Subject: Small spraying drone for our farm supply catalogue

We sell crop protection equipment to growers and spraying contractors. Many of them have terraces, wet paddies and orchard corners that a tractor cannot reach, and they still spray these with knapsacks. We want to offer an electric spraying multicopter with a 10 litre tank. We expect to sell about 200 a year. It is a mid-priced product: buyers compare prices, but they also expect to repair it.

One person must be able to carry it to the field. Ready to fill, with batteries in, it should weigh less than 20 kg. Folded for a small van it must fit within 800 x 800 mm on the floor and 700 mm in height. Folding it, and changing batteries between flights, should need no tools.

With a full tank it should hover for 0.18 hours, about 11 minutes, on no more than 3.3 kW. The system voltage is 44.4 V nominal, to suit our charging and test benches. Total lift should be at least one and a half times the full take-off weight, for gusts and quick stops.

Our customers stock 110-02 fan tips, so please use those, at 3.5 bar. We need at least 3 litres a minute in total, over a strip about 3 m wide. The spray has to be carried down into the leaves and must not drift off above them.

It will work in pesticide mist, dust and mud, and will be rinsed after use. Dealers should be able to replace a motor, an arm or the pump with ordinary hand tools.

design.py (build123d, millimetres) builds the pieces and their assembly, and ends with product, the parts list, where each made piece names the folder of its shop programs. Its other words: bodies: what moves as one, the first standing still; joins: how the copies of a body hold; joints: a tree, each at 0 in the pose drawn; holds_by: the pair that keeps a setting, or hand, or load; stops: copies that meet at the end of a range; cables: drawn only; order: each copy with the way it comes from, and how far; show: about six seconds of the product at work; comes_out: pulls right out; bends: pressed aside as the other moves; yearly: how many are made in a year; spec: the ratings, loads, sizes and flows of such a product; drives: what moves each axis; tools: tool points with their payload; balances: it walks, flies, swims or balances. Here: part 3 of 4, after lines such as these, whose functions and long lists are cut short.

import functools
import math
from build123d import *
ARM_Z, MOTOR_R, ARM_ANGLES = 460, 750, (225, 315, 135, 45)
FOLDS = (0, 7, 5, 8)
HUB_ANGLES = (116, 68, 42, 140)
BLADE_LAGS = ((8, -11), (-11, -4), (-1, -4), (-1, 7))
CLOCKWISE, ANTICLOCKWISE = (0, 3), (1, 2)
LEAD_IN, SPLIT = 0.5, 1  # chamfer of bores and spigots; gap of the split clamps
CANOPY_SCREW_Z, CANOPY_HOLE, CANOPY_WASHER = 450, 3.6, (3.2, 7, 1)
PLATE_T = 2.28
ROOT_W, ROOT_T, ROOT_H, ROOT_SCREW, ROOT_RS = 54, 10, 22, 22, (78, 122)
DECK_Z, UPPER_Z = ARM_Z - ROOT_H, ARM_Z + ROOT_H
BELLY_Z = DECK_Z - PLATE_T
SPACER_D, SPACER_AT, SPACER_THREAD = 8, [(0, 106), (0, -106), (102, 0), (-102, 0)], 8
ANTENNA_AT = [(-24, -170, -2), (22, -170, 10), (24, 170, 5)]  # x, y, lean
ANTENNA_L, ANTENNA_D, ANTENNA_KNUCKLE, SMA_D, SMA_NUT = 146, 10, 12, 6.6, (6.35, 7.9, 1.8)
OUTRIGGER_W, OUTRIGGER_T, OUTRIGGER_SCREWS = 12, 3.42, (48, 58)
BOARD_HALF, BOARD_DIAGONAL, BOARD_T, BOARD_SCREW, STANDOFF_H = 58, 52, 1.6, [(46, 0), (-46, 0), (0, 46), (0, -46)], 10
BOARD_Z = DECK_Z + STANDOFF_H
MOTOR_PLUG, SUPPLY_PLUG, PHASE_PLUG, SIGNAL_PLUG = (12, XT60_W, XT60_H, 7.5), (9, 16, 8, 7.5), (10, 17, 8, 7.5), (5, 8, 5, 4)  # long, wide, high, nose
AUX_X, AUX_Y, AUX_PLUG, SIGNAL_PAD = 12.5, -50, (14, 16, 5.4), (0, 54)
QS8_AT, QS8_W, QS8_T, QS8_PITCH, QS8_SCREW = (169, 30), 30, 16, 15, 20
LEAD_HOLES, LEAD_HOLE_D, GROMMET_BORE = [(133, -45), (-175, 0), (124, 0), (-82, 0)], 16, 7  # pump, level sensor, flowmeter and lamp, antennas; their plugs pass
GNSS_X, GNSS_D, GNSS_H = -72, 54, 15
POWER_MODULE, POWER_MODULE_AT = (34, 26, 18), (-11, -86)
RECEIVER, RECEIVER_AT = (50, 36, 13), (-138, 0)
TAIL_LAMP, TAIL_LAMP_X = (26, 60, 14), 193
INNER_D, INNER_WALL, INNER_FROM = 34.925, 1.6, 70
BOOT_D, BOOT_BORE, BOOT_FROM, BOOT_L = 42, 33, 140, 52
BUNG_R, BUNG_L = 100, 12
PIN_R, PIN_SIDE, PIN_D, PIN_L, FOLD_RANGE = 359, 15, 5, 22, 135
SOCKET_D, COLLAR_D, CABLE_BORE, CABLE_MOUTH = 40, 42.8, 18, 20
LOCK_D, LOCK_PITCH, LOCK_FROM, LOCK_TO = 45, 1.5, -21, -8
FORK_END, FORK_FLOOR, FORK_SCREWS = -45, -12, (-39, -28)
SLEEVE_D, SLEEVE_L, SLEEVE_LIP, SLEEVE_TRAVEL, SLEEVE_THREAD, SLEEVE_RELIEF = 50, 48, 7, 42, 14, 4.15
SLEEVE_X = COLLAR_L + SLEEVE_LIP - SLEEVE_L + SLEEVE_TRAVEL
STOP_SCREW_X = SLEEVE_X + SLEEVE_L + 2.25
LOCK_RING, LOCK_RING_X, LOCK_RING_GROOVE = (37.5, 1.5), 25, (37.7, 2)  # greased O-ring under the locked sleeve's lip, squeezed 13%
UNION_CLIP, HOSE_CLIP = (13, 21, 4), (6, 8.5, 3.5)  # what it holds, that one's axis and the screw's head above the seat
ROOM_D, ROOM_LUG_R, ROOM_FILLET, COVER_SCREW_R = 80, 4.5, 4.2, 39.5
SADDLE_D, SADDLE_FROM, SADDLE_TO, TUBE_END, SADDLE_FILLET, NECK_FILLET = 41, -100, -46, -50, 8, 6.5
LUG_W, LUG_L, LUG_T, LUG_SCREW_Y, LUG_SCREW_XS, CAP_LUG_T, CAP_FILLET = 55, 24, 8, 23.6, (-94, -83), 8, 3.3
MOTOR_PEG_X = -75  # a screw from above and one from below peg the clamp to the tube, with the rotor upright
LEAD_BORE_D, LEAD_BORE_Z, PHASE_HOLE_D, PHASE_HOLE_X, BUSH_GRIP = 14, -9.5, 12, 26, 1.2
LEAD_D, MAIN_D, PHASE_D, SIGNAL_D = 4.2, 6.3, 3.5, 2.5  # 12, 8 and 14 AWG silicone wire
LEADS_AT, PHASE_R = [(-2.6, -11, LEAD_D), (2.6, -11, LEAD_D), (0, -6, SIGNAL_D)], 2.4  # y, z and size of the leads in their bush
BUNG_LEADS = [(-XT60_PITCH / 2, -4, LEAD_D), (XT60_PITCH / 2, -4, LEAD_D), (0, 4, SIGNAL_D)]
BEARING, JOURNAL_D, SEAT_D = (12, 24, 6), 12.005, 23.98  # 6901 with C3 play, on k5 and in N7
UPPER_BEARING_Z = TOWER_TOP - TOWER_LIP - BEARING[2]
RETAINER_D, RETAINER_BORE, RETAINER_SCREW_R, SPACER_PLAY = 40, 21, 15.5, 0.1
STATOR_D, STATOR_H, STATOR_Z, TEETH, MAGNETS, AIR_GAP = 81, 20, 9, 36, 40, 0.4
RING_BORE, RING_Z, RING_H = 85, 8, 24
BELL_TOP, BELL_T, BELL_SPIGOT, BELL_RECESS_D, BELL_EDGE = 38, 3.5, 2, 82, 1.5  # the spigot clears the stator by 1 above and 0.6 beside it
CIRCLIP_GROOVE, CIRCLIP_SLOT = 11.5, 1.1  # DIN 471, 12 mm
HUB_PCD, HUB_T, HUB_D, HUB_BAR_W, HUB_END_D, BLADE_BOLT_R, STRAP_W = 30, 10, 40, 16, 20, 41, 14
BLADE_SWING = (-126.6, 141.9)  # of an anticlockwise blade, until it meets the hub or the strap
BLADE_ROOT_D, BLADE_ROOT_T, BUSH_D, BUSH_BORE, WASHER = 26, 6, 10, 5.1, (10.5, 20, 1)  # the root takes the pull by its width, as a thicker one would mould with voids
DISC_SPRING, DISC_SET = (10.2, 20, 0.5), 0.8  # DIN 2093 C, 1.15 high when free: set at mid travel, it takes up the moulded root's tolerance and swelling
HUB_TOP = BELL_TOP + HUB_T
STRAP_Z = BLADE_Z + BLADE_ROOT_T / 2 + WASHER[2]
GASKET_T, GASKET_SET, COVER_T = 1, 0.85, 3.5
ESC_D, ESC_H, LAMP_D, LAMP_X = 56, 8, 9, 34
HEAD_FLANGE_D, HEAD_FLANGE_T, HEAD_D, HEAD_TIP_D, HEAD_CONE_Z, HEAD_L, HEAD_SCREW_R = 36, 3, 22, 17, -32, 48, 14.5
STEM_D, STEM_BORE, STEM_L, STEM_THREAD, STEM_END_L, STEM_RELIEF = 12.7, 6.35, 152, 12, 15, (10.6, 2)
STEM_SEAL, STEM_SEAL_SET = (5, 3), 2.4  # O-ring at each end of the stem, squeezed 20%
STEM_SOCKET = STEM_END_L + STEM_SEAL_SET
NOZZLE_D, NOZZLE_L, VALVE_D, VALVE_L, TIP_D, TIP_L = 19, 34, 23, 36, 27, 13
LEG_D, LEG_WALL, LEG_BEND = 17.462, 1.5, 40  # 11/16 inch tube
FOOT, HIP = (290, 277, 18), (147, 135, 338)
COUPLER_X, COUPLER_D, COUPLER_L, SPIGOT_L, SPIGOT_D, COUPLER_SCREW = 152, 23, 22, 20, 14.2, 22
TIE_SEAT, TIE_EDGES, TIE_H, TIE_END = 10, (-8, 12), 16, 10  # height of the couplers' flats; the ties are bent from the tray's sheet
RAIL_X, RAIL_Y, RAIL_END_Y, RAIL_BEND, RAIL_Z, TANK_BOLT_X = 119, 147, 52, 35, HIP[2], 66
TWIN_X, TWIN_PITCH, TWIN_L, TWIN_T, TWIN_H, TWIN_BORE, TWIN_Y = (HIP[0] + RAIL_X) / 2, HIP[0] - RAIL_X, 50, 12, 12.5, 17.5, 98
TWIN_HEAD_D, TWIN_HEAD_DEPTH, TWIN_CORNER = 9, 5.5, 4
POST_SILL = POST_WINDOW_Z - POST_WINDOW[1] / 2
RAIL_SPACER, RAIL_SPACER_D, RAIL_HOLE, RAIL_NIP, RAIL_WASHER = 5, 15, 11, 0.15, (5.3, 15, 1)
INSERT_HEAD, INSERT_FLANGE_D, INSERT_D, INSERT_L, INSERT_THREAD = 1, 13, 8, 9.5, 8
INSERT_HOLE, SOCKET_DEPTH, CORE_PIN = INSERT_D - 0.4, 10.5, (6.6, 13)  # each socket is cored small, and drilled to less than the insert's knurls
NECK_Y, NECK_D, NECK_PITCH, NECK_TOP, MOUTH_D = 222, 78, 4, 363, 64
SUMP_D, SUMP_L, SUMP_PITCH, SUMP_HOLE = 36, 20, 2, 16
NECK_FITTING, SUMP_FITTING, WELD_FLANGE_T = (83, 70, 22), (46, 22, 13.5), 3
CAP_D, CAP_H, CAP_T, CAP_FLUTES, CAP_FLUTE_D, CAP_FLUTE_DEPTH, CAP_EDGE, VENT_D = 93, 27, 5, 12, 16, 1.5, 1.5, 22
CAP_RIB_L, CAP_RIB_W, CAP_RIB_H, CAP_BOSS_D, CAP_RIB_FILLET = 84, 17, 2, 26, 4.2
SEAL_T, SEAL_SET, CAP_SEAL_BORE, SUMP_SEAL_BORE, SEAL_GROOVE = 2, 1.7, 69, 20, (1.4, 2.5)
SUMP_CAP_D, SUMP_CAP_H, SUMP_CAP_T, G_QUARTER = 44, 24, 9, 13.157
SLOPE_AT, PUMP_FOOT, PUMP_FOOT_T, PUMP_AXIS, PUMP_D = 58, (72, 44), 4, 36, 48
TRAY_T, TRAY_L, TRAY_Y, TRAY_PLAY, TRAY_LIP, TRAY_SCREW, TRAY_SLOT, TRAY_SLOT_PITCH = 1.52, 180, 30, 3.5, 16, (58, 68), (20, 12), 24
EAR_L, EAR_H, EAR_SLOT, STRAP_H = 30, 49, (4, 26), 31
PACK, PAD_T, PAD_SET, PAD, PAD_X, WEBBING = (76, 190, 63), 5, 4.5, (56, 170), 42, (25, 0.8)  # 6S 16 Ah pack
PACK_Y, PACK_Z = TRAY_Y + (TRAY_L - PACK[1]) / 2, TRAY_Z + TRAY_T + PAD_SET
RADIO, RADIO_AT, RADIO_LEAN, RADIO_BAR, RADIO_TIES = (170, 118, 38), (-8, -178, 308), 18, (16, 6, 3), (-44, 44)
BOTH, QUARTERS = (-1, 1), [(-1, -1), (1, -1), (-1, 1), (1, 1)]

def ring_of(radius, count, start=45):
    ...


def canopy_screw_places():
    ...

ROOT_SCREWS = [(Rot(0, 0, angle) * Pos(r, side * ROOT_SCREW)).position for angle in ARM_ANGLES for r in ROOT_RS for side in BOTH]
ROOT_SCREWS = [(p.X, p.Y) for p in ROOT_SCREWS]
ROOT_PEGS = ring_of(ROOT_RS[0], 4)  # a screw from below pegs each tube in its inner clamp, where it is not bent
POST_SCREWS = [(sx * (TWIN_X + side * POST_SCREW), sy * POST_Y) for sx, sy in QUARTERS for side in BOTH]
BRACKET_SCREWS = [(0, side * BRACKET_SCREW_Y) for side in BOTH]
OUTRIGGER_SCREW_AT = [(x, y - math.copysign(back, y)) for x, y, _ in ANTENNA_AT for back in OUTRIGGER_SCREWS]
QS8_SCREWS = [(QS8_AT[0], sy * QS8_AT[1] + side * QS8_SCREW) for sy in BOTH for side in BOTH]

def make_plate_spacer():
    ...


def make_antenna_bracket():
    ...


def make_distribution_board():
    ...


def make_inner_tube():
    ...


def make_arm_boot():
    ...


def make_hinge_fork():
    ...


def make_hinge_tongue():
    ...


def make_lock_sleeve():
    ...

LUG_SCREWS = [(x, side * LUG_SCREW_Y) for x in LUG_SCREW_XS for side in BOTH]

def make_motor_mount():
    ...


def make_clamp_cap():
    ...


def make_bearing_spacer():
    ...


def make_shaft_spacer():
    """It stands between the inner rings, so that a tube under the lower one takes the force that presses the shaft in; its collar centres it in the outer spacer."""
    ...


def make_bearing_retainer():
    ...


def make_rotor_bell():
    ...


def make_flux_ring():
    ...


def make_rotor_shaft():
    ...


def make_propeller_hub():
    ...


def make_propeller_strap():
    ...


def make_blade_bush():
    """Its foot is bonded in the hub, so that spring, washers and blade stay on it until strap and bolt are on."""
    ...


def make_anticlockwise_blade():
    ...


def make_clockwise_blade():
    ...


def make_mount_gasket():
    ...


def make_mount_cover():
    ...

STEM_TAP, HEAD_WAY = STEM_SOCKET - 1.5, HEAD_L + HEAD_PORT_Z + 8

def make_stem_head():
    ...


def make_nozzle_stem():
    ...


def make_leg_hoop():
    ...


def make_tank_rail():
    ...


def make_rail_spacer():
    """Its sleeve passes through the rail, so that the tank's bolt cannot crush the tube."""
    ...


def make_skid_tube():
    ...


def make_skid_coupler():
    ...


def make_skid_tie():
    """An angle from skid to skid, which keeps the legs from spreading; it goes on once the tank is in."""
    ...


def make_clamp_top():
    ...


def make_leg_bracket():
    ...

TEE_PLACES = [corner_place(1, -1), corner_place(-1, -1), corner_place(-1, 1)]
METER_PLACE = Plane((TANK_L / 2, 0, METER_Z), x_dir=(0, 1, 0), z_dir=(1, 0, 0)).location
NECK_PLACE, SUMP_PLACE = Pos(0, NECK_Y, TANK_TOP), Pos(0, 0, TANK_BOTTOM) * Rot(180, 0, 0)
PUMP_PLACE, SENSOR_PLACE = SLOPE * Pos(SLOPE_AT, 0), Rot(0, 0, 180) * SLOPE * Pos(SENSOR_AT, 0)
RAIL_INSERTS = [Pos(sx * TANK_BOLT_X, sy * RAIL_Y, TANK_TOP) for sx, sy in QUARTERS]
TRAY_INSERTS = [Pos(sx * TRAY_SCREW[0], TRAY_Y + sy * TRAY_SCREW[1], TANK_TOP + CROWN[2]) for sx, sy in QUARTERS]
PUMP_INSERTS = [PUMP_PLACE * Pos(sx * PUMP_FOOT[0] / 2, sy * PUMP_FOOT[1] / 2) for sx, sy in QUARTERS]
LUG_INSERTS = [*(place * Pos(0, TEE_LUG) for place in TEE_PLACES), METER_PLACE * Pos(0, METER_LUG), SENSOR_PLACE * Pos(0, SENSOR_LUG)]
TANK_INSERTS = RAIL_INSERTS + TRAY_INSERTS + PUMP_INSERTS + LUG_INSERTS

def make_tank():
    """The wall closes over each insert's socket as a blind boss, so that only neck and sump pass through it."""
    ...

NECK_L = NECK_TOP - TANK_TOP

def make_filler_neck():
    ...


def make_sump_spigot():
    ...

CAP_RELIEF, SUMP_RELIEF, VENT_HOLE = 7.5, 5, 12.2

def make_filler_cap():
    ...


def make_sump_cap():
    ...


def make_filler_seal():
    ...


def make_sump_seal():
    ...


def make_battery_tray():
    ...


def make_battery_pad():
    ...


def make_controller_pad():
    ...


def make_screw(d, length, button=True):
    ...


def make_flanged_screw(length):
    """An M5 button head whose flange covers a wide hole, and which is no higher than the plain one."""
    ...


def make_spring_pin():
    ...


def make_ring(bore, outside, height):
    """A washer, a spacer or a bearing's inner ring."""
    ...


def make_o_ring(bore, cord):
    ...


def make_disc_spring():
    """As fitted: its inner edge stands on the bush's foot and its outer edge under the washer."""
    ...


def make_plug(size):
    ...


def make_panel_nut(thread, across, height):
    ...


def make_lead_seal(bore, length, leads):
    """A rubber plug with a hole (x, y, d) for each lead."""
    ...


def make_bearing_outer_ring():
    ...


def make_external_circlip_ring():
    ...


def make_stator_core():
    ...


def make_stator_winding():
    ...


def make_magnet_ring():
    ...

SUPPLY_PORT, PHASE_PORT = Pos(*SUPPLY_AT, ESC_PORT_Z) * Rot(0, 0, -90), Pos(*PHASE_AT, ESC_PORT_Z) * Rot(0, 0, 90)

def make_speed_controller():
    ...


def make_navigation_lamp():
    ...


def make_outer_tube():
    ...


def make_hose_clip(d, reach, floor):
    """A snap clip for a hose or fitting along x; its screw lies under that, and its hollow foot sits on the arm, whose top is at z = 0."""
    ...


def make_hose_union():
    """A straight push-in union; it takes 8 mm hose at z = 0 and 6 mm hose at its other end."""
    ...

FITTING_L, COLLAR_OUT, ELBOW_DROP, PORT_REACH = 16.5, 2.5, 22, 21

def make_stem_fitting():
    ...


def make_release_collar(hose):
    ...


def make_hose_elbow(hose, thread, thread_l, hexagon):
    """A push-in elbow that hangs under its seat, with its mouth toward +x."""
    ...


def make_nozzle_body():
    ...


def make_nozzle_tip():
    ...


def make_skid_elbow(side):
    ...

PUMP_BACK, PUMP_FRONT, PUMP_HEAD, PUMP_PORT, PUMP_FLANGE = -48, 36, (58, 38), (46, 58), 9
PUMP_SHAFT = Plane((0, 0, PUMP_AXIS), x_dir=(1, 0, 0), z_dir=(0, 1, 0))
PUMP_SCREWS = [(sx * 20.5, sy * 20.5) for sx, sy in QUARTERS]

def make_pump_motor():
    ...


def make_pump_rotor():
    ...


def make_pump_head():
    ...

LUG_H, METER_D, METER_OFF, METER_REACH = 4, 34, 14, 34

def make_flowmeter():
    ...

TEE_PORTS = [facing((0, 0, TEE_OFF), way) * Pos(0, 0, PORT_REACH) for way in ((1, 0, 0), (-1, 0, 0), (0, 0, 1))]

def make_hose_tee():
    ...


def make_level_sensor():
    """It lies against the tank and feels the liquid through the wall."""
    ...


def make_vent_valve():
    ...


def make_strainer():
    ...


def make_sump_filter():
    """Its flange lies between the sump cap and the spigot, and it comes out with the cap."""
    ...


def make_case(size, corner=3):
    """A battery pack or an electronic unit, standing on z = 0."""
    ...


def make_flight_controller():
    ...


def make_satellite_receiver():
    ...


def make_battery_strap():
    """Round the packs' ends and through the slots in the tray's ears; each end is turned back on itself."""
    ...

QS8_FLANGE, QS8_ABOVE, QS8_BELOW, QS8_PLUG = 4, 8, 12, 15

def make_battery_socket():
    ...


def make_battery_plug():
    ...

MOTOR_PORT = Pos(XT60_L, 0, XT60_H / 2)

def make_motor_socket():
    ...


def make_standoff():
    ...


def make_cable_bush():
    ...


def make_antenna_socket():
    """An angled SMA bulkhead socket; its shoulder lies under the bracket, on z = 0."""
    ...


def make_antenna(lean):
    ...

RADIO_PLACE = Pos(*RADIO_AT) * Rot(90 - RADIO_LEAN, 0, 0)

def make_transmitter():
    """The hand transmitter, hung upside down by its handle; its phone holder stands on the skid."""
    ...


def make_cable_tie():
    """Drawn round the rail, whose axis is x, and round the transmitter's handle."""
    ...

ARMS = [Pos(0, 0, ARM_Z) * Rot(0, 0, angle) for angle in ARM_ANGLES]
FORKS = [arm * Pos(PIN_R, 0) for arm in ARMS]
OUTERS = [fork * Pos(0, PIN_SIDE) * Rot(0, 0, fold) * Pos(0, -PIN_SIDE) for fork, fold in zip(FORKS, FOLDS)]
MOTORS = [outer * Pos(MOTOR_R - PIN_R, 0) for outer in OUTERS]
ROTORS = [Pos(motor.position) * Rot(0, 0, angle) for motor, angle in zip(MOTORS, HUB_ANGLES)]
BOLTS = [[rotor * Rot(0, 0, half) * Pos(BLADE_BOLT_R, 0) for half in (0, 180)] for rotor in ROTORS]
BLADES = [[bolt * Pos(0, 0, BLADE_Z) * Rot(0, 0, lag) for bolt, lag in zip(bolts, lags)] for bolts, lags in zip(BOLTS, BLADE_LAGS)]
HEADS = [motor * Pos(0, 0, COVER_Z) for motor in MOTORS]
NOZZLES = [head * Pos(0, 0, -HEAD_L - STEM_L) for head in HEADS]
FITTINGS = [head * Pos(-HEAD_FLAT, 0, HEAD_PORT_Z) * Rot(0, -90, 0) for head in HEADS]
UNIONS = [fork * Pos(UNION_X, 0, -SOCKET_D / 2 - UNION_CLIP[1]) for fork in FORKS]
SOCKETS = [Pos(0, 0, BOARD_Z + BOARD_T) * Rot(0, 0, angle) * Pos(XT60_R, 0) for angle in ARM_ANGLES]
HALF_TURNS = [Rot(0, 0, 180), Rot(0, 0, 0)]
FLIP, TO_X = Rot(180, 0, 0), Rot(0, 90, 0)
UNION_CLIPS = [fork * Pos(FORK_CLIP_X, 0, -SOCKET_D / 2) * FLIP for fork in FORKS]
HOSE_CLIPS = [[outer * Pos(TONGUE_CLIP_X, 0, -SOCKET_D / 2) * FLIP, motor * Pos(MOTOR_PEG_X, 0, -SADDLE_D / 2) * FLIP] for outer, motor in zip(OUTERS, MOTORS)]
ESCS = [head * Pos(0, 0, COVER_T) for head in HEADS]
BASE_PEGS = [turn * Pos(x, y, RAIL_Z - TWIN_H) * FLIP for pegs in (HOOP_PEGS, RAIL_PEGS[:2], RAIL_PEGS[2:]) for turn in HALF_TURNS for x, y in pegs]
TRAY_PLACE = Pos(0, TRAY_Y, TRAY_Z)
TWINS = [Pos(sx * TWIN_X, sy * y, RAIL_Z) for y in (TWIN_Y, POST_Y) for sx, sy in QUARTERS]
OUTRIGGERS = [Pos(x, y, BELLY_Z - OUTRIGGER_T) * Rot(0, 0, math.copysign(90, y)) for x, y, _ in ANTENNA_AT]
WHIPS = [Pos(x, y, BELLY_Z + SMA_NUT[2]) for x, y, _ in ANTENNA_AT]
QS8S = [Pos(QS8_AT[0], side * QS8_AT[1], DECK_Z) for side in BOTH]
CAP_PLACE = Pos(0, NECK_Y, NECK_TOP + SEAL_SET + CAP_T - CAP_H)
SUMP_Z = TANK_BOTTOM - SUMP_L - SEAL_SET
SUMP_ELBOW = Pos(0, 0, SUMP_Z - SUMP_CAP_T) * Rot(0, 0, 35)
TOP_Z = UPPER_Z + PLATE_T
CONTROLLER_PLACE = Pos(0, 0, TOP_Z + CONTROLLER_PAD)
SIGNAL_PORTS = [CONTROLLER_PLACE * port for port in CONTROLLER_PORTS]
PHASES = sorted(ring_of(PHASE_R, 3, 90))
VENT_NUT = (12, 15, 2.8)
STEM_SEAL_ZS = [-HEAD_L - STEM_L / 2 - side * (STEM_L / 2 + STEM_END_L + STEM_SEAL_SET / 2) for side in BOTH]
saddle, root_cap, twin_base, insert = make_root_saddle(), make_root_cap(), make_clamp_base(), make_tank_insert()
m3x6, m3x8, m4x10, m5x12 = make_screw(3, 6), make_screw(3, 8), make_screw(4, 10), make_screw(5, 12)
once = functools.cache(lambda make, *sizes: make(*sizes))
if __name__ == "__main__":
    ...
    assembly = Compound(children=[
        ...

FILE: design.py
        *[place * Pos(0, 0, CANOPY_WASHER[2] - 0.15) * m3x6 for place in canopy_screw_places()],  # Canopy screw
        *[Pos(x, y, BELLY_Z) * FLIP * m3x6 for x, y in BRACKET_SCREWS],  # Bracket screw
        *[arm * Pos(r, 0) * saddle for arm in ARMS for r in ROOT_RS],  # Root saddle
        *[arm * Pos(r, 0) * FLIP * root_cap for arm in ARMS for r in ROOT_RS],  # Root cap
        *[Pos(x, y, BELLY_Z) * FLIP * m4x10 for x, y in ROOT_PEGS],  # Peg screw
        *[Pos(x, y, BELLY_Z) * FLIP * m4x10 for x, y in ROOT_SCREWS],  # Saddle screw
        *[Pos(x, y, TOP_Z) * once(make_screw, 4, 35) for x, y in ROOT_SCREWS],  # Root screw
        *[Pos(x, y, ARM_Z) * once(make_plate_spacer) for x, y in SPACER_AT],  # Plate spacer
        *[Pos(x, y, 0) * end * m3x8 for end in (Pos(0, 0, BELLY_Z) * FLIP, Pos(0, 0, TOP_Z)) for x, y in SPACER_AT],  # Spacer screw
        *[place * once(make_antenna_bracket) for place in OUTRIGGERS],  # Antenna bracket
        *[Pos(x, y, DECK_Z) * m3x6 for x, y in OUTRIGGER_SCREW_AT],  # Antenna screw
        *[place * once(make_antenna_socket) for place in OUTRIGGERS],  # Antenna socket
        *[place * Pos(0, 0, OUTRIGGER_T) * once(make_panel_nut, *SMA_NUT) for place in OUTRIGGERS],  # Antenna nut
        WHIPS[0] * make_antenna(ANTENNA_AT[0][2]),  # Front antenna-1
        WHIPS[1] * make_antenna(ANTENNA_AT[1][2]),  # Rear antenna-1
        WHIPS[2] * make_antenna(ANTENNA_AT[2][2]),  # Right antenna-1
        *[Pos(x, y, DECK_Z) * once(make_standoff) for x, y in BOARD_SCREW],  # Standoff
        *[Pos(x, y, 0) * end * m3x6 for end in (Pos(0, 0, BELLY_Z) * FLIP, Pos(0, 0, BOARD_Z + BOARD_T)) for x, y in BOARD_SCREW],  # Board screw
        Pos(0, 0, BOARD_Z) * make_distribution_board(),  # Distribution board-1
        *[place * once(make_motor_socket) for place in SOCKETS],  # Motor socket
        *[place * MOTOR_PORT * once(make_plug, MOTOR_PLUG) for place in SOCKETS],  # Motor plug
        *[Pos(side * AUX_X, AUX_Y, BOARD_Z + BOARD_T) * once(make_case, AUX_PLUG, 1) for side in BOTH],  # Accessory plug
        *[place * once(make_battery_socket) for place in QS8S],  # Battery socket
        *[Pos(x, y, BELLY_Z) * FLIP * m3x6 for x, y in QS8_SCREWS],  # Socket screw

        *[place * Pos(0, 0, -QS8_BELOW) * once(make_battery_plug) for place in QS8S],  # Battery plug
        *[Pos(x, y, BELLY_Z) * once(make_cable_bush) for x, y in LEAD_HOLES],  # Grommet
        Pos(0, 0, TOP_Z) * make_controller_pad(),  # Controller pad-1
        CONTROLLER_PLACE * make_flight_controller(),  # Flight controller-1
        *[port * once(make_plug, SIGNAL_PLUG) for port in SIGNAL_PORTS],  # Signal plug
        Pos(GNSS_X, 0, TOP_Z) * make_satellite_receiver(),  # Satellite receiver-1
        Pos(*POWER_MODULE_AT, DECK_Z) * make_case(POWER_MODULE),  # Power module-1
        Pos(*RECEIVER_AT, DECK_Z) * make_case(RECEIVER),  # Radio receiver-1
        Pos(TAIL_LAMP_X, 0, BELLY_Z) * FLIP * make_case(TAIL_LAMP),  # Status lamp-1
        *[arm * Pos(INNER_FROM, 0) * once(make_inner_tube) for arm in ARMS],  # Inner tube
        *[arm * Pos(BOOT_FROM, 0) * once(make_arm_boot) for arm in ARMS],  # Arm boot
        *[arm * Pos(BUNG_R, 0) * TO_X * make_lead_seal(INNER_D - 2 * INNER_WALL, BUNG_L, [(-z, y, d) for y, z, d in BUNG_LEADS]) for arm in ARMS],  # Arm bung
        *[fork * once(make_hinge_fork) for fork in FORKS],  # Hinge fork
        *[fork * Pos(x, 0, SOCKET_D / 2) * once(make_screw, 2.5, 4) for fork in FORKS for x in FORK_SCREWS],  # Fork screw
        *[place * once(make_hose_clip, *UNION_CLIP) for place in UNION_CLIPS],  # Union clip
        *[place * Pos(0, 0, UNION_CLIP[2]) * m3x8 for place in UNION_CLIPS],  # Union clip screw
        *[place * TO_X * once(make_hose_union) for place in UNIONS],  # Hose union
        *[fork * Pos(0, PIN_SIDE, -PIN_L / 2) * once(make_spring_pin) for fork in FORKS],  # Hinge pin
        *[outer * once(make_hinge_tongue) for outer in OUTERS],  # Hinge tongue
        *[outer * Pos(LOCK_RING_X, 0) * TO_X * once(make_o_ring, *LOCK_RING) for outer in OUTERS],  # Lock ring
        *[outer * Pos(SLEEVE_X, 0) * TO_X * once(make_lock_sleeve) for outer in OUTERS],  # Lock sleeve
        *[outer * Pos(STOP_SCREW_X, 0, SOCKET_D / 2) * once(make_screw, 2.5, 4, False) for outer in OUTERS],  # Stop screw
        *[place * once(make_hose_clip, *HOSE_CLIP) for clips in HOSE_CLIPS for place in clips],  # Hose clip
        *[place * Pos(0, 0, HOSE_CLIP[2]) * m3x8 for clips in HOSE_CLIPS for place in clips],  # Hose clip screw
        *[outer * once(make_outer_tube) for outer in OUTERS],  # Outer tube
        *[motor * once(make_motor_mount) for motor in MOTORS],  # Motor mount
        *[motor * Pos(TUBE_END, 0, LEAD_BORE_Z) * TO_X * make_lead_seal(LEAD_BORE_D, 11, [(LEAD_BORE_Z - z, y, d) for y, z, d in LEADS_AT]) for motor in MOTORS],  # Lead bush
        *[motor * Pos(PHASE_HOLE_X, 0) * make_lead_seal(PHASE_HOLE_D, 4, [(x, y, PHASE_D) for x, y in PHASES]) for motor in MOTORS],  # Phase bush
        *[motor * FLIP * once(make_clamp_cap) for motor in MOTORS],  # Clamp cap
        *[motor * Pos(x, y, SPLIT / 2 + CAP_LUG_T) * once(make_screw, 3, 16, False) for motor in MOTORS for x, y in LUG_SCREWS],  # Clamp screw
        *[motor * Pos(MOTOR_PEG_X, 0, SADDLE_D / 2) * once(make_screw, 3, 5) for motor in MOTORS],  # Motor peg screw
        *[motor * Pos(0, 0, z) * once(make_bearing_outer_ring) for motor in MOTORS for z in (UPPER_BEARING_Z, 0)],  # Bearing outer ring
        *[motor * Pos(0, 0, z) * once(make_ring, BEARING[0], 15.8, BEARING[2]) for motor in MOTORS for z in (UPPER_BEARING_Z, 0)],  # Bearing inner ring
        *[motor * Pos(0, 0, BEARING[2]) * once(make_bearing_spacer) for motor in MOTORS],  # Bearing spacer
        *[rotor * Pos(0, 0, BEARING[2]) * once(make_shaft_spacer) for rotor in ROTORS],  # Shaft spacer
        *[motor * Pos(0, 0, -PLATE_T) * once(make_bearing_retainer) for motor in MOTORS],  # Bearing retainer
        *[motor * Pos(x, y, -PLATE_T) * FLIP * m3x6 for motor in MOTORS for x, y in ring_of(RETAINER_SCREW_R, 3, 0)],  # Retainer screw
        *[motor * Pos(0, 0, STATOR_Z) * once(make_stator_core) for motor in MOTORS],  # Stator core
        *[motor * Pos(0, 0, STATOR_Z) * once(make_stator_winding) for motor in MOTORS],  # Stator winding
        *[rotor * Pos(0, 0, STATOR_Z) * once(make_magnet_ring) for rotor in ROTORS],  # Rotor magnets
        *[rotor * Pos(0, 0, RING_Z) * once(make_flux_ring) for rotor in ROTORS],  # Flux ring
        *[rotor * once(make_rotor_bell) for rotor in ROTORS],  # Rotor bell
        *[rotor * once(make_rotor_shaft) for rotor in ROTORS],  # Rotor shaft
        *[rotor * Pos(0, 0, -CIRCLIP_SLOT) * once(make_external_circlip_ring) for rotor in ROTORS],  # Shaft circlip
        *[rotor * Pos(0, 0, BELL_TOP) * once(make_propeller_hub) for rotor in ROTORS],  # Propeller hub
        *[rotor * Pos(x, y, HUB_TOP) * once(make_screw, 4, 18) for rotor in ROTORS for x, y in ring_of(HUB_PCD / 2, 4)],  # Hub screw
        *[bolt * Pos(0, 0, HUB_TOP) * once(make_blade_bush) for bolts in BOLTS for bolt in bolts],  # Blade bush
        *[bolt * Pos(0, 0, z) * once(make_ring, *WASHER) for bolts in BOLTS for z in (HUB_TOP + DISC_SET, STRAP_Z - WASHER[2]) for bolt in bolts],  # Blade washer
        *[bolt * Pos(0, 0, HUB_TOP) * once(make_disc_spring) for bolts in BOLTS for bolt in bolts],  # Disc spring
        *[place * once(make_clockwise_blade) for k in CLOCKWISE for place in BLADES[k]],  # Clockwise blade
        *[place * make_anticlockwise_blade() for k in ANTICLOCKWISE for place in BLADES[k]],  # Anticlockwise blade
        *[rotor * Pos(0, 0, STRAP_Z) * once(make_propeller_strap) for rotor in ROTORS],  # Propeller strap
        *[bolt * Pos(0, 0, STRAP_Z + PLATE_T) * once(make_screw, 5, 20) for bolts in BOLTS for bolt in bolts],  # Blade bolt
        *[head * Pos(0, 0, COVER_T) * once(make_mount_gasket) for head in HEADS],  # Mount gasket
        *[head * once(make_mount_cover) for head in HEADS],  # Mount cover
        *[head * Pos(x, y) * FLIP * once(make_screw, 3, 10) for head in HEADS for x, y in ring_of(COVER_SCREW_R, 4)],  # Cover screw
        *[esc * once(make_speed_controller) for esc in ESCS],  # Speed controller
        *[esc * SUPPLY_PORT * once(make_plug, SUPPLY_PLUG) for esc in ESCS],  # Supply plug
        *[esc * PHASE_PORT * once(make_plug, PHASE_PLUG) for esc in ESCS],  # Phase plug
        *[head * Pos(LAMP_X, 0) * once(make_navigation_lamp) for head in HEADS],  # Navigation lamp
        *[head * once(make_stem_head) for head in HEADS],  # Stem head
        *[head * Pos(x, y, -HEAD_FLANGE_T) * FLIP * m3x6 for head in HEADS for x, y in ring_of(HEAD_SCREW_R, 4)],  # Stem screw
        *[place * once(make_stem_fitting) for place in FITTINGS],  # Stem fitting
        *[place * Pos(0, 0, FITTING_L) * once(make_release_collar, 6) for place in FITTINGS],  # Stem fitting collar
        *[head * Pos(0, 0, -HEAD_L) * once(make_nozzle_stem) for head in HEADS],  # Nozzle stem
        *[head * Pos(0, 0, z) * once(make_o_ring, *STEM_SEAL) for head in HEADS for z in STEM_SEAL_ZS],  # Stem seal
        *[place * once(make_nozzle_body) for place in NOZZLES],  # Nozzle body
        *[place * Pos(0, 0, -NOZZLE_L) * once(make_nozzle_tip) for place in NOZZLES],  # Nozzle tip
        *[turn * once(make_leg_hoop) for turn in HALF_TURNS],  # Leg hoop
        *[turn * once(make_skid_elbow, -1) for turn in HALF_TURNS],  # First skid elbow
        *[turn * once(make_skid_elbow, 1) for turn in HALF_TURNS],  # Second skid elbow
        *[turn * Pos(COUPLER_X, side * FOOT[1], FOOT[2]) * once(make_skid_coupler) for turn in HALF_TURNS for side in BOTH],  # Skid coupler
        *[Pos(0, side * FOOT[1], FOOT[2]) * once(make_skid_tube) for side in BOTH],  # Skid tube
        *[turn * Pos(COUPLER_X + end * COUPLER_SCREW, side * FOOT[1], FOOT[2] + LEG_D / 2) * m4x10 for end in (1, -1) for turn in HALF_TURNS for side in BOTH],  # Coupler screw
        *[turn * Pos(COUPLER_X, 0, FOOT[2] + TIE_SEAT) * once(make_skid_tie) for turn in HALF_TURNS],  # Skid tie
        *[turn * Pos(COUPLER_X, side * FOOT[1], FOOT[2] + TIE_SEAT + TRAY_T) * m4x10 for turn in HALF_TURNS for side in BOTH],  # Tie screw
        *[turn * Pos(0, 0, RAIL_Z) * once(make_tank_rail) for turn in HALF_TURNS],  # Tank rail
        *[place * FLIP * twin_base for place in TWINS],  # Clamp base
        *[place * once(make_clamp_top) for place in TWINS[:4]],  # Clamp top
        *[place * once(make_leg_bracket) for place in TWINS[4:]],  # Leg bracket
        *[place * m3x6 for place in BASE_PEGS],  # Base peg screw
        *[place * Pos(0, 0, TWIN_H - TWIN_HEAD_DEPTH) * once(make_screw, 5, 16, False) for place in TWINS[:4]],  # Twin clamp screw
        *[place * Pos(0, 0, POST_SILL) * once(make_screw, 5, 25, False) for place in TWINS[4:]],  # Leg clamp screw
        *[Pos(x, y, DECK_Z) * m4x10 for x, y in POST_SCREWS],  # Leg bracket screw
        Pos(0, 0, 0) * make_tank(),  # Tank-1
        NECK_PLACE * make_filler_neck(),  # Filler neck-1
        SUMP_PLACE * make_sump_spigot(),  # Sump spigot-1
        *[place * insert for place in TANK_INSERTS],  # Tank insert
        *[place * Pos(0, 0, INSERT_HEAD) * once(make_rail_spacer) for place in RAIL_INSERTS],  # Rail spacer
        *[place * Pos(0, 0, INSERT_HEAD + RAIL_SPACER + LEG_D) * once(make_ring, *RAIL_WASHER) for place in RAIL_INSERTS],  # Rail washer
        *[place * Pos(0, 0, INSERT_HEAD + RAIL_SPACER + LEG_D + RAIL_WASHER[2]) * once(make_screw, 5, 30) for place in RAIL_INSERTS],  # Tank bolt
        Pos(0, NECK_Y, NECK_TOP) * make_strainer(),  # Strainer-1
        Pos(0, NECK_Y, NECK_TOP + SEAL_SET - SEAL_T) * make_filler_seal(),  # Filler seal-1
        CAP_PLACE * make_filler_cap(),  # Filler cap-1
        CAP_PLACE * Pos(0, 0, CAP_H + CAP_RIB_H) * make_vent_valve(),  # Vent valve-1
        CAP_PLACE * Pos(0, 0, CAP_H - CAP_T - VENT_NUT[2]) * make_panel_nut(*VENT_NUT),  # Vent nut-1
        Pos(0, 0, SUMP_Z) * make_sump_seal(),  # Sump seal-1
        Pos(0, 0, SUMP_Z) * make_sump_filter(),  # Sump filter-1
        Pos(0, 0, SUMP_Z + SUMP_CAP_H - SUMP_CAP_T) * FLIP * make_sump_cap(),  # Sump cap-1
        SUMP_ELBOW * make_hose_elbow(12, G_QUARTER, 7, 17),  # Sump elbow-1
        SENSOR_PLACE * make_level_sensor(),  # Level sensor-1
        PUMP_PLACE * make_pump_motor(),  # Pump motor-1
        PUMP_PLACE * PUMP_SHAFT.location * make_pump_rotor(),  # Pump rotor-1
        PUMP_PLACE * make_pump_head(),  # Pump head-1
        *[PUMP_PLACE * PUMP_SHAFT.location * Pos(x, y, PUMP_FRONT + PUMP_HEAD[1]) * once(make_screw, 4, 45, False) for x, y in PUMP_SCREWS],  # Pump head screw
        *[place * Pos(0, 0, INSERT_HEAD + PUMP_FOOT_T) * once(make_flanged_screw, 12) for place in PUMP_INSERTS],  # Pump screw
        METER_PLACE * make_flowmeter(),  # Flowmeter-1
        *[place * once(make_hose_tee) for place in TEE_PLACES],  # Hose tee
        *[place * port * once(make_release_collar, 8) for place in TEE_PLACES for port in TEE_PORTS],  # Tee collar
        *[place * Pos(0, 0, INSERT_HEAD + LUG_H) * m5x12 for place in LUG_INSERTS],  # Lug screw
        TRAY_PLACE * make_battery_tray(),  # Battery tray-1
        *[place * Pos(0, 0, INSERT_HEAD + TRAY_T) * once(make_flanged_screw, 8) for place in TRAY_INSERTS],  # Tray screw
        *[TRAY_PLACE * turn * Pos(PAD_X, 0, TRAY_T) * once(make_battery_pad) for turn in HALF_TURNS],  # Battery pad
        *[Pos(side * PACK[0] / 2, PACK_Y, PACK_Z) * once(make_case, PACK) for side in BOTH],  # Battery pack
        TRAY_PLACE * Pos(0, 0, STRAP_H) * make_battery_strap(),  # Battery strap-1
        RADIO_PLACE * make_transmitter(),  # Transmitter-1
        *[Pos(RADIO_AT[0] + x, -RAIL_Y, RAIL_Z) * once(make_cable_tie) for x in RADIO_TIES],  # Transmitter tie
    ])


# The product

def copies(name, count, start=0):
    return [f"{name}-{start + k + 1}" for k in range(count)]


def of(k, *names):
    """The copies of these pieces on arm k; a pair gives the piece and its number on each arm."""
    return [copy for name, count in (n if isinstance(n, tuple) else (n, 1) for n in names) for copy in copies(name, count, k * count)]


def blades_of(k):
    return of(CLOCKWISE.index(k), ("Clockwise blade", 2)) if k in CLOCKWISE else of(ANTICLOCKWISE.index(k), ("Anticlockwise blade", 2))


def at(place, *point):
    return [round(v, 3) for v in (place * Pos(*point or (0, 0, 0))).position]


def way(place, *direction):
    return [round(v, 5) for v in (Rot(place.orientation) * Pos(*direction)).position]


def made(material, finish, **more):
    return {"material": material, "finish": finish, **more}


def unit(name, material, finish, grams, *threads, **more):
    return {"bought": name, "material": material, "finish": finish, "grams": grams, **({"threads": list(threads)} if threads else {}), **more}


def thread(male, d, pitch, start, end):
    start, end = ((0, 0, p) if isinstance(p, (int, float)) else p for p in (start, end))
    return {"male": male, "d": d, "pitch": pitch, "from": list(start), "to": list(end)}


def put(names, side=None, travel=20, **more):
    return {"put": [names] if isinstance(names, str) else names, **({"from": list(side), "travel": travel} if side else {}), **more}


def group(name, steps, side, travel):
    return [{"group": name, "steps": steps}, put(f"@{name}", side, travel)]


ALLOY, STRONG, SHEET, BLACK, PLASTIC, RUBBER = "aluminium 6061-T6", "aluminium 7075-T6", "aluminium 5052-H32", "black anodised", "black plastic", "black rubber"
NATURAL = "#b0b0ac plastic"
MADE = {
    **{name: made(ALLOY, BLACK) for name in (
        "Lower plate", "Upper plate", "Root saddle", "Root cap", "Plate spacer", "Antenna bracket", "Inner tube", "Rail spacer", "Motor mount", "Clamp cap", "Bearing retainer", "Rotor bell",
        "Propeller hub", "Propeller strap", "Mount cover", "Leg hoop", "Tank rail", "Skid tube", "Skid coupler", "Clamp base", "Clamp top", "Leg bracket")},
    "Canopy": made("ASA", "#3a941f plastic"),
    "Canopy bracket": made(SHEET, BLACK),
    "Battery tray": made(SHEET, BLACK),
    "Skid tie": made(SHEET, BLACK),
    "Distribution board": made("FR4", "black plastic"),
    "Arm boot": made("rubber EPDM", RUBBER),
    "Hinge tongue": made(STRONG, BLACK),  # the unlocked knuckle bears 40 N m: the arm's weight and 90 N on its motor
    "Hinge fork": made(STRONG, BLACK, threads=[thread(True, LOCK_D, LOCK_PITCH, (LOCK_FROM, 0, 0), (LOCK_TO, 0, 0))]),
    "Lock sleeve": made(ALLOY, BLACK, threads=[thread(False, LOCK_D, LOCK_PITCH, 0, SLEEVE_THREAD)]),
    "Bearing spacer": made(ALLOY, "aluminium"),
    "Shaft spacer": made(ALLOY, "aluminium"),
    "Flux ring": made("mild steel S235", "black paint"),
    "Rotor shaft": made("stainless steel 303", "stainless steel"),
    "Blade bush": made("stainless steel 303", "stainless steel"),
    "Clockwise blade": made("PA6-GF30", "#1d1f24 plastic"),
    "Anticlockwise blade": made("PA6-GF30", "#1d1f24 plastic"),
    "Mount gasket": made("rubber EPDM", RUBBER),
    "Stem head": made(ALLOY, BLACK, threads=[thread(False, STEM_THREAD, 1, -HEAD_L, STEM_TAP - HEAD_L)]),
    "Nozzle stem": made(ALLOY, BLACK, threads=[thread(True, STEM_THREAD, 1, STEM_RELIEF[1], STEM_END_L), thread(True, STEM_THREAD, 1, -STEM_L - STEM_RELIEF[1], -STEM_L - STEM_END_L)]),
    "Tank": made("HDPE", NATURAL),
    "Filler neck": made("HDPE", NATURAL, threads=[thread(True, NECK_D, NECK_PITCH, NECK_L - NECK_FITTING[2], NECK_L)]),
    "Sump spigot": made("HDPE", NATURAL, threads=[thread(True, SUMP_D, SUMP_PITCH, SUMP_L - SUMP_FITTING[2], SUMP_L)]),
    "Filler cap": made("PP", PLASTIC, threads=[thread(False, NECK_D, NECK_PITCH, 0, CAP_H - CAP_T - CAP_RELIEF)]),
    "Sump cap": made("PP", PLASTIC, threads=[thread(False, SUMP_D, SUMP_PITCH, 0, SUMP_CAP_H - SUMP_CAP_T - SUMP_RELIEF)]),
    "Filler seal": made("rubber FKM", RUBBER),
    "Sump seal": made("rubber FKM", RUBBER),
    "Battery pad": made("foam", "black foam"),
    "Controller pad": made("foam", "black foam"),
}
# Every screw in metal, and the stem's upper thread, goes in with medium threadlocker; it is not listed under joins
SCREWS = {
    "ISO7380 M2.5x4": ("Fork screw",), "ISO7380 M3x5": ("Motor peg screw",),
    "ISO7380 M3x6": ("Antenna screw", "Canopy screw", "Bracket screw", "Board screw", "Socket screw", "Retainer screw", "Stem screw", "Base peg screw"),
    "ISO7380 M3x8": ("Spacer screw", "Union clip screw", "Hose clip screw"), "ISO7380 M3x10": ("Cover screw",), "ISO7380 M4x10": ("Saddle screw", "Peg screw", "Coupler screw", "Leg bracket screw", "Tie screw"),
    "ISO7380 M4x18": ("Hub screw",), "ISO7380 M4x35": ("Root screw",), "ISO7380 M5x12": ("Lug screw",),
    "ISO7380 M5x20": ("Blade bolt",), "ISO7380 M5x30": ("Tank bolt",), "ISO4762 M2.5x4": ("Stop screw",), "ISO4762 M3x16": ("Clamp screw",), "ISO4762 M4x45": ("Pump head screw",),
    "ISO4762 M5x16": ("Twin clamp screw",), "ISO4762 M5x25": ("Leg clamp screw",),
}
STATOR = "wound outrunner stator 8120, 36 teeth, 100 KV, 50 V 80 A"
PUMP = "brushless motor 44 V 60 W with its controller and a wobble plate"
NOZZLE, TEE, FITTING = "spray nozzle 110-02 with drip valve, M12 x 1", "push-in tee for 8 mm tube, with lug, 10 bar", "push-in fitting M6, 6 mm tube, straight, 10 bar"
BOUGHT = {
    **{name: {"bought": size, "finish": "stainless steel"} for size, names in SCREWS.items() for name in names},
    "Tray screw": unit("flanged button head screw ISO 7380-2 M5 x 8, stainless steel", "stainless steel 304", "stainless steel", 2.5, thread(True, 5, 0.8, 0, -8)),
    "Pump screw": unit("flanged button head screw ISO 7380-2 M5 x 12, stainless steel", "stainless steel 304", "stainless steel", 3.1, thread(True, 5, 0.8, 0, -12)),
    "Hinge pin": unit("coiled spring pin ISO 8748 5 x 22, heavy duty, stainless steel", "stainless spring steel 301", "stainless steel", 2.5),
    "Disc spring": unit("disc spring DIN 2093 C, 20 x 10.2 x 0.5, 254 N, stainless steel", "stainless spring steel 301", "stainless steel", 0.91, flexible=True),
    "Lock ring": {"bought": "ORING 37.5x1.5", "material": "rubber NBR", "finish": RUBBER},
    "Stem seal": {"bought": "ORING 5x3", "material": "rubber FKM", "finish": RUBBER},
    "Bearing outer ring": {"bought": "BEARING 6901"},
    "Bearing inner ring": {"bought": "BEARING 6901"},
    "Shaft circlip": unit("shaft circlip DIN 471 12 x 1, groove 11.5 x 1.1", "spring steel", "blackened spring steel", 0.496),
    "Blade washer": unit("thin washer M10, 10.5 x 20 x 1, stainless steel", "stainless steel 304", "stainless steel", 1.8),
    "Canopy washer": unit("rubber washer 3.2 x 7 x 1", "rubber", RUBBER, 0.05),
    "Lead bush": unit("three-hole cable seal 15.2 x 11", "rubber", RUBBER, 1.7),
    "Phase bush": unit("three-hole cable seal 13.2 x 4", "silicone", RUBBER, 0.4),
    "Arm bung": unit("slit three-hole cable seal 33 x 12", "rubber", RUBBER, 11),
    "Canopy seal": unit("self-adhesive closed-cell EPDM foam strip 7 x 2, 1090 long", "foam", "black foam", 2),
    "Rail washer": unit("large washer ISO7093 M5, 15 x 1, stainless steel", "stainless steel 304", "blackened steel", 1.21),
    "Antenna nut": unit("thin panel nut 1/4-36, hexagon 7.9, 1.8 thick, brass", "brass", "nickel", 0.39, thread(False, 6.35, 0.706, 0, SMA_NUT[2])),
    "Vent nut": unit("thin panel nut M12x1.5, hexagon 15, 2.8 thick, brass", "brass", "nickel", 2.27, thread(False, 12, 1.5, 0, VENT_NUT[2])),
    "Standoff": unit("hexagon standoff M3 x 10, female-female, 5.5 across flats, brass", "brass", "brass", 1.76, thread(False, 3, 0.5, 0, STANDOFF_H / 2), thread(False, 3, 0.5, STANDOFF_H, STANDOFF_H / 2)),
    "Grommet": unit("slit push-in rubber cable bush, 16 mm hole, 7 mm bore", "rubber", RUBBER, 1.6),
    "Tank insert": unit(f"flanged heat-set insert M5 x 9.5, knurled {INSERT_D:g} for a {INSERT_HOLE:g} hole, flange {INSERT_FLANGE_D:g}, closed end, stainless steel", "stainless steel 316", "stainless steel", 3,
                        thread(False, 5, 0.8, INSERT_HEAD, -INSERT_THREAD)),
    "Outer tube": unit("roll-wrapped carbon fibre tube 35 x 31, cut to 325 and drilled", "carbon fibre", "#1b1b1e plastic", 104),
    "First skid elbow": unit("NBR foam sleeve 36 x 17, 170 long", "foam", "black foam", 22),
    "Second skid elbow": unit("NBR foam sleeve 36 x 17, 170 long", "foam", "black foam", 22),
    "Stator core": unit(STATOR, "steel", "steel", 215),
    "Stator winding": unit(STATOR, "copper", "copper", 125),
    "Rotor magnets": unit("magnet ring N45SH, 40 poles, 85 x 81.8 x 20", "neodymium", "nickel", 56),
    "Speed controller": unit("potted sensorless speed controller 61 V 80 A with keyed sockets, pulse and CAN input", "aluminium", PLASTIC, 72),
    "Navigation lamp": unit("sealed LED lamp 5 V 1 W for a 9 mm hole", "PC", "clear", 2),
    "Stem fitting": unit(FITTING, "brass", PLASTIC, 9, thread(True, 6, 1, 0, -5)),
    "Stem fitting collar": unit(FITTING, "POM", "#2a3fb0 plastic", 0.3),
    "Hose union": unit("push-in reducing union, 8 mm to 6 mm tube, 10 bar", "POM", PLASTIC, 6),
    "Union clip": unit("stand-off saddle clip for 13 mm pipe, M3 hole", "PA6", PLASTIC, 1.4),
    "Hose clip": unit("saddle clip for 6 mm hose, M3 hole", "PA6", PLASTIC, 0.5),
    "Sump elbow": unit("push-in elbow G1/4, 12 mm tube, 10 bar", "POM", PLASTIC, 22, thread(True, G_QUARTER, 1.337, 0, 7)),
    "Hose tee": unit(TEE, "POM", PLASTIC, 11),
    "Tee collar": unit(TEE, "POM", "#2a3fb0 plastic", 0.4),
    "Nozzle body": unit(NOZZLE, "POM", PLASTIC, 21, thread(False, STEM_THREAD, 1, 0, -STEM_SOCKET)),
    "Nozzle tip": unit(NOZZLE, "POM", "#d8cf3a plastic", 4),
    # The pump is ordered with 7 mm holes in its foot
    "Pump motor": unit(PUMP, "aluminium", "black paint", 195, *(thread(False, 4, 0.7, (x, PUMP_FRONT, PUMP_AXIS + z), (x, PUMP_FRONT - PUMP_FLANGE, PUMP_AXIS + z)) for x, z in PUMP_SCREWS)),
    "Pump rotor": unit(PUMP, "steel", "steel", 65),
    "Pump head": unit("three-chamber diaphragm pump head, 5 l/min, with bypass valve adjustable to 5 bar", "PP", PLASTIC, 96),
    "Flowmeter": unit("pulse flowmeter 0.2 to 6 l/min, 5 V, 8 mm tube", "POM", PLASTIC, 38),
    "Level sensor": unit("capacitive level sensor 5 V, for plastic walls to 10 mm, with lug", "ABS", PLASTIC, 16),
    "Vent valve": unit("tank breather valve M12 x 1.5 with its seal", "PA6", PLASTIC, 4, thread(True, 12, 1.5, 0, -10)),
    "Strainer": unit("filler basket strainer 64 x 80", "PP", "white plastic", 18),
    "Sump filter": unit("flanged thimble filter 16 x 50, stainless mesh 50 (0.3 mm)", "PP", "#2a3fb0 plastic", 3),
    "Battery pack": unit("lithium polymer pack 6S 22.2 V 16 Ah 15C, with 200 A fuse, protection board and thermistor", "lithium polymer", "#30343c plastic", 2150),
    "Battery strap": unit("hook-and-loop strap 25 x 400", "webbing", "black fabric", 10, flexible=True),
    "Battery socket": unit("QS8 panel socket with brass inserts, 110 A, 300 A peak", "PA6", PLASTIC, 24, *(thread(False, 3, 0.5, (0, side * QS8_SCREW, 0), (0, side * QS8_SCREW, QS8_FLANGE)) for side in BOTH)),
    "Battery plug": unit("QS8-S anti-spark plug, 110 A, 300 A peak", "PA6", PLASTIC, 18),
    "Motor socket": unit("XT60PW board socket, 60 A", "PA6", "#e8b020 plastic", 4),
    "Motor plug": unit("XT60 plug, 60 A", "PA6", "#e8b020 plastic", 3.5),

    "Supply plug": unit("XT60 plug with two signal pins, 60 A", "PA6", "#e8b020 plastic", 4),
    "Phase plug": unit("MR60 three-pole plug, 60 A", "PA6", "#e8b020 plastic", 4.5),
    "Signal plug": unit("keyed four-pole signal plug, 1.25 pitch, latching, 3 A", "PA6", "white plastic", 0.2),
    "Accessory plug": unit("MR30 three-pole board socket with its plug, 15 A", "PA6", "#e8b020 plastic", 3),
    "Flight controller": unit("spraying flight controller 5 V 5 W with gyros, accelerometers, barometer and eleven keyed sockets", "aluminium", BLACK, 87),
    "Satellite receiver": unit("satellite receiver with compass, 5 V 1 W", "ABS", PLASTIC, 45),
    "Power module": unit("power module 60 V to 5 V 3 A with voltage sensing and fuse", "aluminium", BLACK, 36),
    "Radio receiver": unit("radio receiver 2.4 GHz, 12 channels, 5 V 1 W", "ABS", PLASTIC, 25),
    "Status lamp": unit("status lamp 5 V 3 W", "PC", "#55595c plastic", 16),
    "Antenna socket": unit("angled SMA bulkhead socket", "brass", PLASTIC, 5, thread(True, 6.35, 0.706, OUTRIGGER_T, OUTRIGGER_T + 8)),
    **{f"{which} antenna": unit(f"hinged whip antenna 2.4 GHz, SMA, set to {lean} degrees", "ABS", PLASTIC, 14, thread(False, 6.35, 0.706, 0, 7))
       for which, (_, _, lean) in zip(("Front", "Rear", "Right"), ANTENNA_AT)},
    "Transmitter": unit("hand transmitter 2.4 GHz with phone holder and its own cells", "ABS", "#2b2d33 plastic", 560),
    "Transmitter tie": unit("releasable cable tie 4.6 x 150", "PA6", "#9a9a9a plastic", 1),
}

ON_ARM = ("Hinge tongue", "Lock ring", "Outer tube", "Stop screw", ("Hose clip", 2), ("Hose clip screw", 2), "Motor mount", "Lead bush", "Phase bush", "Clamp cap", ("Clamp screw", 4), "Motor peg screw",
          ("Bearing outer ring", 2), "Bearing spacer", "Bearing retainer", ("Retainer screw", 3), "Stator core", "Stator winding", "Mount gasket", "Mount cover", ("Cover screw", 4),
          "Speed controller", "Supply plug", "Phase plug", "Navigation lamp", "Stem head", ("Stem screw", 4), "Stem fitting", "Stem fitting collar", "Nozzle stem", ("Stem seal", 2), "Nozzle body", "Nozzle tip")
ON_ROTOR = ("Rotor shaft", "Rotor bell", "Flux ring", "Rotor magnets", ("Bearing inner ring", 2), "Shaft spacer", "Shaft circlip", "Propeller hub", ("Hub screw", 4), ("Blade bush", 2), ("Blade washer", 4),
            ("Disc spring", 2), "Propeller strap", ("Blade bolt", 2))
LOCK_SLIDE = SLEEVE_X - LOCK_TO  # until the threads meet
LOCK_TURN = 360 * (SLEEVE_TRAVEL - LOCK_SLIDE) / LOCK_PITCH
ABOVE, BELOW = (0, 0, 1), (0, 0, -1)
PROPELLERS = [(k, j, f"blade {k + 1}{'ab'[j]}") for k in range(4) for j in range(2)]
# Before an arm is folded, each hub is turned across its arm and both blades are laid back along it
ACROSS = [(ARM_ANGLES[k] + FOLDS[k] + 90 - HUB_ANGLES[k] + 180) % 360 - 180 for k in range(4)]
STOWED = {**{f"rotor {k + 1}": ACROSS[k] for k in range(4)}, **{name: 90 - 180 * j - BLADE_LAGS[k][j] for k, j, name in PROPELLERS}}


def blade_range(k, j):
    return [end - BLADE_LAGS[k][j] for end in ([-end for end in BLADE_SWING[::-1]] if k in CLOCKWISE else BLADE_SWING)]


def arm_joints(k):
    n = k + 1
    return [
        # The spring pin presses on its holes and brakes the fold with about 2 N m, 5 N at the motor; with the friction of its own weight a folded arm stays up to 35 degrees of tilt
        {"name": f"fold {n}", "type": "hinge", "on": "frame", "moves": f"arm {n}", "at": at(FORKS[k], 0, PIN_SIDE, 0), "axis": ABOVE, "range": [-FOLDS[k], FOLD_RANGE - FOLDS[k]], "after": STOWED,
         "holds_by": of(k, "Hinge pin", "Hinge tongue")},
        # On its own arm the sleeve turns and slides freely. After 30 it meets the fork's thread and goes on only by eight turns, until its lip draws the tongue's collar home; the O-ring brakes it there
        {"name": f"lock {n}", "type": "turn-slide", "on": f"arm {n}", "moves": f"sleeve {n}", "at": at(OUTERS[k]), "axis": way(OUTERS[k], -1, 0, 0), "range": [0, SLEEVE_TRAVEL],
         "after": {f"fold {n}": -FOLDS[k]}, "holds_by": of(k, "Lock ring", "Lock sleeve")},
        {"name": f"rotor {n}", "type": "hinge", "on": f"arm {n}", "moves": f"rotor {n}", "at": at(ROTORS[k]), "axis": ABOVE},
    ]


def arm_joins(k):
    one = lambda name: of(k, name)[0]
    pairs = [("Inner tube", "Hinge fork", "glue"), ("Outer tube", "Hinge tongue", "glue"), ("Hinge pin", "Hinge fork", "press"), ("Arm boot", "Inner tube", "press"), ("Arm bung", "Inner tube", "press"),
             ("Outer tube", "Clamp cap", "clamp"), ("Stator core", "Motor mount", "glue"), ("Flux ring", "Rotor bell", "glue"), ("Rotor magnets", "Flux ring", "glue"),
             ("Speed controller", "Mount cover", "glue"), ("Navigation lamp", "Mount cover", "glue"), ("Lead bush", "Motor mount", "press"), ("Phase bush", "Motor mount", "press"),
             ("Shaft circlip", "Rotor shaft", "snap"), ("Hose union", "Union clip", "snap"),
             ("Motor plug", "Motor socket", "press"), ("Supply plug", "Speed controller", "press"), ("Phase plug", "Speed controller", "press")]  # held by their sprung contacts
    return [*([one(a), one(b), how] for a, b, how in pairs), [one("Motor socket"), "Distribution board-1", "solder"],
            *([bush, one("Propeller hub"), "glue"] for bush in of(k, ("Blade bush", 2))),
            *([ring, one("Motor mount"), "press"] for ring in of(k, ("Bearing outer ring", 2))),
            *([ring, one("Rotor shaft"), "press"] for ring in of(k, ("Bearing inner ring", 2)))]


def motor_steps(k):
    """Each rotor is balanced on a stand, with putty inside its bell, before it goes in; the cover hangs 30 below on its leads while they are plugged."""
    inward, bearings = way(MOTORS[k], -1, 0, 0), list(zip(of(k, ("Bearing outer ring", 2)), of(k, ("Bearing inner ring", 2))))
    rotor = [put(of(k, "Rotor bell")), put(of(k, "Flux ring"), BELOW), put(of(k, "Rotor magnets"), BELOW, 30), put(of(k, "Rotor shaft"), BELOW, 45),
             put(of(k, "Propeller hub"), ABOVE), put(of(k, ("Hub screw", 4)), ABOVE), put(of(k, ("Blade bush", 2)), ABOVE)]
    cover = [put(of(k, "Mount cover")), put(of(k, "Navigation lamp"), BELOW), put(of(k, "Stem head"), BELOW), put(of(k, ("Stem screw", 4)), BELOW),
             put(of(k, "Stem fitting", "Stem fitting collar"), inward), put(of(k, ("Stem seal", 2))[0], BELOW, 25), put(of(k, "Nozzle stem"), BELOW),
             put(of(k, ("Stem seal", 2))[1], BELOW), put(of(k, "Nozzle body", "Nozzle tip"), BELOW, 25), put(of(k, "Speed controller"), ABOVE), put(of(k, "Mount gasket"), ABOVE, 25),
             put(of(k, "Supply plug"), way(MOTORS[k], 0, -1, 0), 10), put(of(k, "Phase plug"), way(MOTORS[k], 0, 1, 0), 10)]
    return [put(of(k, "Motor mount")), put(of(k, "Lead bush"), inward, 65), put(of(k, "Phase bush"), ABOVE, 35), put(list(bearings[0]), BELOW, 55), put(of(k, "Bearing spacer"), BELOW, 50),
            put(of(k, "Shaft spacer"), BELOW, 50), put(list(bearings[1]), BELOW, 35),
            put(of(k, "Bearing retainer"), BELOW, 30), put(of(k, ("Retainer screw", 3)), BELOW, 30), put(of(k, "Stator core", "Stator winding"), ABOVE, 30),
            *group(f"rotor {k + 1}", rotor, ABOVE, 45), put(of(k, "Shaft circlip"), BELOW, 30), *group(f"cover {k + 1}", cover, BELOW, 30), put(of(k, ("Cover screw", 4)), BELOW)]


def arm_steps(k):
    """The leads are drawn through tubes and bushes with bare contacts, which are then clipped into their plugs."""
    out, back, on = way(ARMS[k], 1, 0, 0), way(ARMS[k], -1, 0, 0), way(OUTERS[k], 1, 0, 0)
    outer = [put(of(k, "Hinge tongue")), put(of(k, "Lock ring"), on, 60), put(of(k, "Lock sleeve"), on, 60), put(of(k, "Outer tube"), on, 70), put(of(k, "Stop screw"), ABOVE),
             *group(f"motor {k + 1}", motor_steps(k), on, 60), put(of(k, ("Hose clip", 2)), BELOW), put(of(k, ("Hose clip screw", 2)), BELOW),
             put(of(k, "Clamp cap"), ABOVE, 45), put(of(k, "Motor peg screw"), ABOVE), put(of(k, ("Clamp screw", 4)), ABOVE)]
    return [put(of(k, "Inner tube")), put(of(k, "Arm boot"), back, 130), put(of(k, "Hinge fork"), out, 40), put(of(k, ("Fork screw", 2)), ABOVE),
            put(of(k, "Union clip"), BELOW), put(of(k, "Union clip screw"), BELOW, 30), put(of(k, "Hose union"), BELOW),
            *group(f"outer arm {k + 1}", outer, on, 20), put(of(k, "Hinge pin"), ABOVE, 35), put(of(k, "Arm bung"), back, 50)]


def hoop_steps(k):
    hoop, inward = f"Leg hoop-{k + 1}", (1 - 2 * k, 0, 0)
    return [put(hoop), put(of(k, "First skid elbow"), along=hoop), put(of(k, "Second skid elbow"), along=hoop), put(of(k, ("Skid coupler", 2)), inward, 25), put(of(k, ("Coupler screw", 2)), ABOVE)]


def gear_steps():
    """Each clamp base is pegged as soon as it is on: the inner ones to the hoops, the rails to these, the outer ones to the rails."""
    return [put(copies("Clamp base", 4, 4), BELOW), put(copies("Base peg screw", 4), BELOW),
            *(step for k in range(2) for step in group(f"rail {k + 1}", [put(of(k, "Tank rail")), put(copies("Rail spacer", 2, 2 * k), BELOW, 25)], ABOVE, 30)), put(copies("Base peg screw", 4, 4), BELOW),
            put(copies("Clamp base", 4), BELOW), put(copies("Base peg screw", 4, 8), BELOW),
            put(copies("Clamp top", 4), ABOVE), put(copies("Twin clamp screw", 4), ABOVE), put(copies("Leg bracket", 4), ABOVE), put(copies("Leg clamp screw", 4), ABOVE, 110)]


def tank_steps():
    lugs = [put(name, way(place, 0, 0, 1)) for name, place in zip(copies("Lug screw", 5), LUG_INSERTS)]
    slope = way(PUMP_PLACE, 0, 0, 1)
    return [put("Tank-1"), put("Filler neck-1", ABOVE), put("Sump spigot-1", BELOW), put(copies("Tank insert", 8), ABOVE), put(copies("Tank insert", 4, 8), slope),
            *(put(name, way(place, 0, 0, 1)) for name, place in zip(copies("Tank insert", 5, 12), LUG_INSERTS)), put("Level sensor-1", way(SENSOR_PLACE, 0, 0, 1)),
            *group("sump", [put("Sump cap-1"), put("Sump seal-1", ABOVE), put("Sump filter-1", ABOVE), put("Sump elbow-1", BELOW)], BELOW, 55),
            put(["Pump motor-1", "Pump rotor-1"], slope), put(copies("Pump screw", 4), slope), put("Pump head-1", (0, 1, 0)), put(copies("Pump head screw", 4), (0, 1, 0), 50),
            put("Flowmeter-1", (1, 0, 0)),
            *(put(of(k, "Hose tee", ("Tee collar", 3)), way(place, 0, 0, 1)) for k, place in enumerate(TEE_PLACES)), *lugs,
            put("Battery tray-1", ABOVE), put(copies("Tray screw", 4), ABOVE), put(copies("Battery pad", 2), ABOVE)]


def centre_steps():
    board = [put("Distribution board-1"), put(copies("Motor socket", 4), ABOVE), put(copies("Accessory plug", 2), ABOVE)]
    return [put("Lower plate-1"), put("Canopy seal-1", ABOVE), put(copies("Root saddle", 8), ABOVE), put(copies("Saddle screw", 16), BELOW), put(copies("Peg screw", 4), BELOW),
            put(copies("Plate spacer", 4), ABOVE), put(copies("Spacer screw", 4), BELOW), put(copies("Standoff", 4), ABOVE), put(copies("Board screw", 4), BELOW),
            put(copies("Canopy bracket", 2), ABOVE), put(copies("Bracket screw", 2), BELOW), put(copies("Antenna bracket", 3), BELOW), put(copies("Antenna screw", 6), ABOVE),
            put(copies("Battery socket", 2), ABOVE), put(copies("Socket screw", 4), BELOW), put(copies("Grommet", 4), ABOVE), put("Status lamp-1", BELOW),
            *group("board", board, ABOVE, 45), put(copies("Board screw", 4, 4), ABOVE), put(["Power module-1", "Radio receiver-1"], ABOVE)]


def propeller_steps(k):
    """The two blades of a rotor are paired by their mass."""
    washers = of(k, ("Blade washer", 4))
    return [put(of(k, ("Disc spring", 2)), ABOVE), put(washers[:2], ABOVE), put(blades_of(k), ABOVE), put(washers[2:], ABOVE), put(of(k, "Propeller strap"), ABOVE), put(of(k, ("Blade bolt", 2)), ABOVE, 25)]


def cable(d, finish, *corners, bend=4.5):
    """A lead or hose through its corners, each a point of the frame or a (body, point) pair, with the corners bent round."""
    bodies, points = zip(*((c[0], Vector(c[1])) if isinstance(c[0], str) else ("frame", Vector(c)) for c in corners))
    legs = [b - a for a, b in zip(points, points[1:])]
    wants = [0, *(bend * d * math.tan(math.radians(a.get_angle(b)) / 2) + d for a, b in zip(legs, legs[1:])), 0]
    through = [(bodies[0], points[0], legs[0])]
    for k in range(1, len(legs)):
        reach = wants[k] * min(1, *(0.98 * legs[j].length / (wants[j] + wants[j + 1]) for j in (k - 1, k)))
        through += [(bodies[k], points[k] - legs[k - 1].normalized() * reach, legs[k - 1]), (bodies[k], points[k] + legs[k].normalized() * reach, legs[k])]
    through.append((bodies[-1], points[-1], legs[-1]))
    apart = [stop for stop, after in zip(through, through[1:]) if (after[1] - stop[1]).length > d / 2 or stop is through[0]] + through[-1:]
    return {"d": d, "finish": finish, "through": [[body, [round(v, 2) for v in p], [round(v, 4) for v in toward.normalized()]] for body, p, toward in apart]}


HOSE = "#e4e4e6 plastic"  # polyurethane
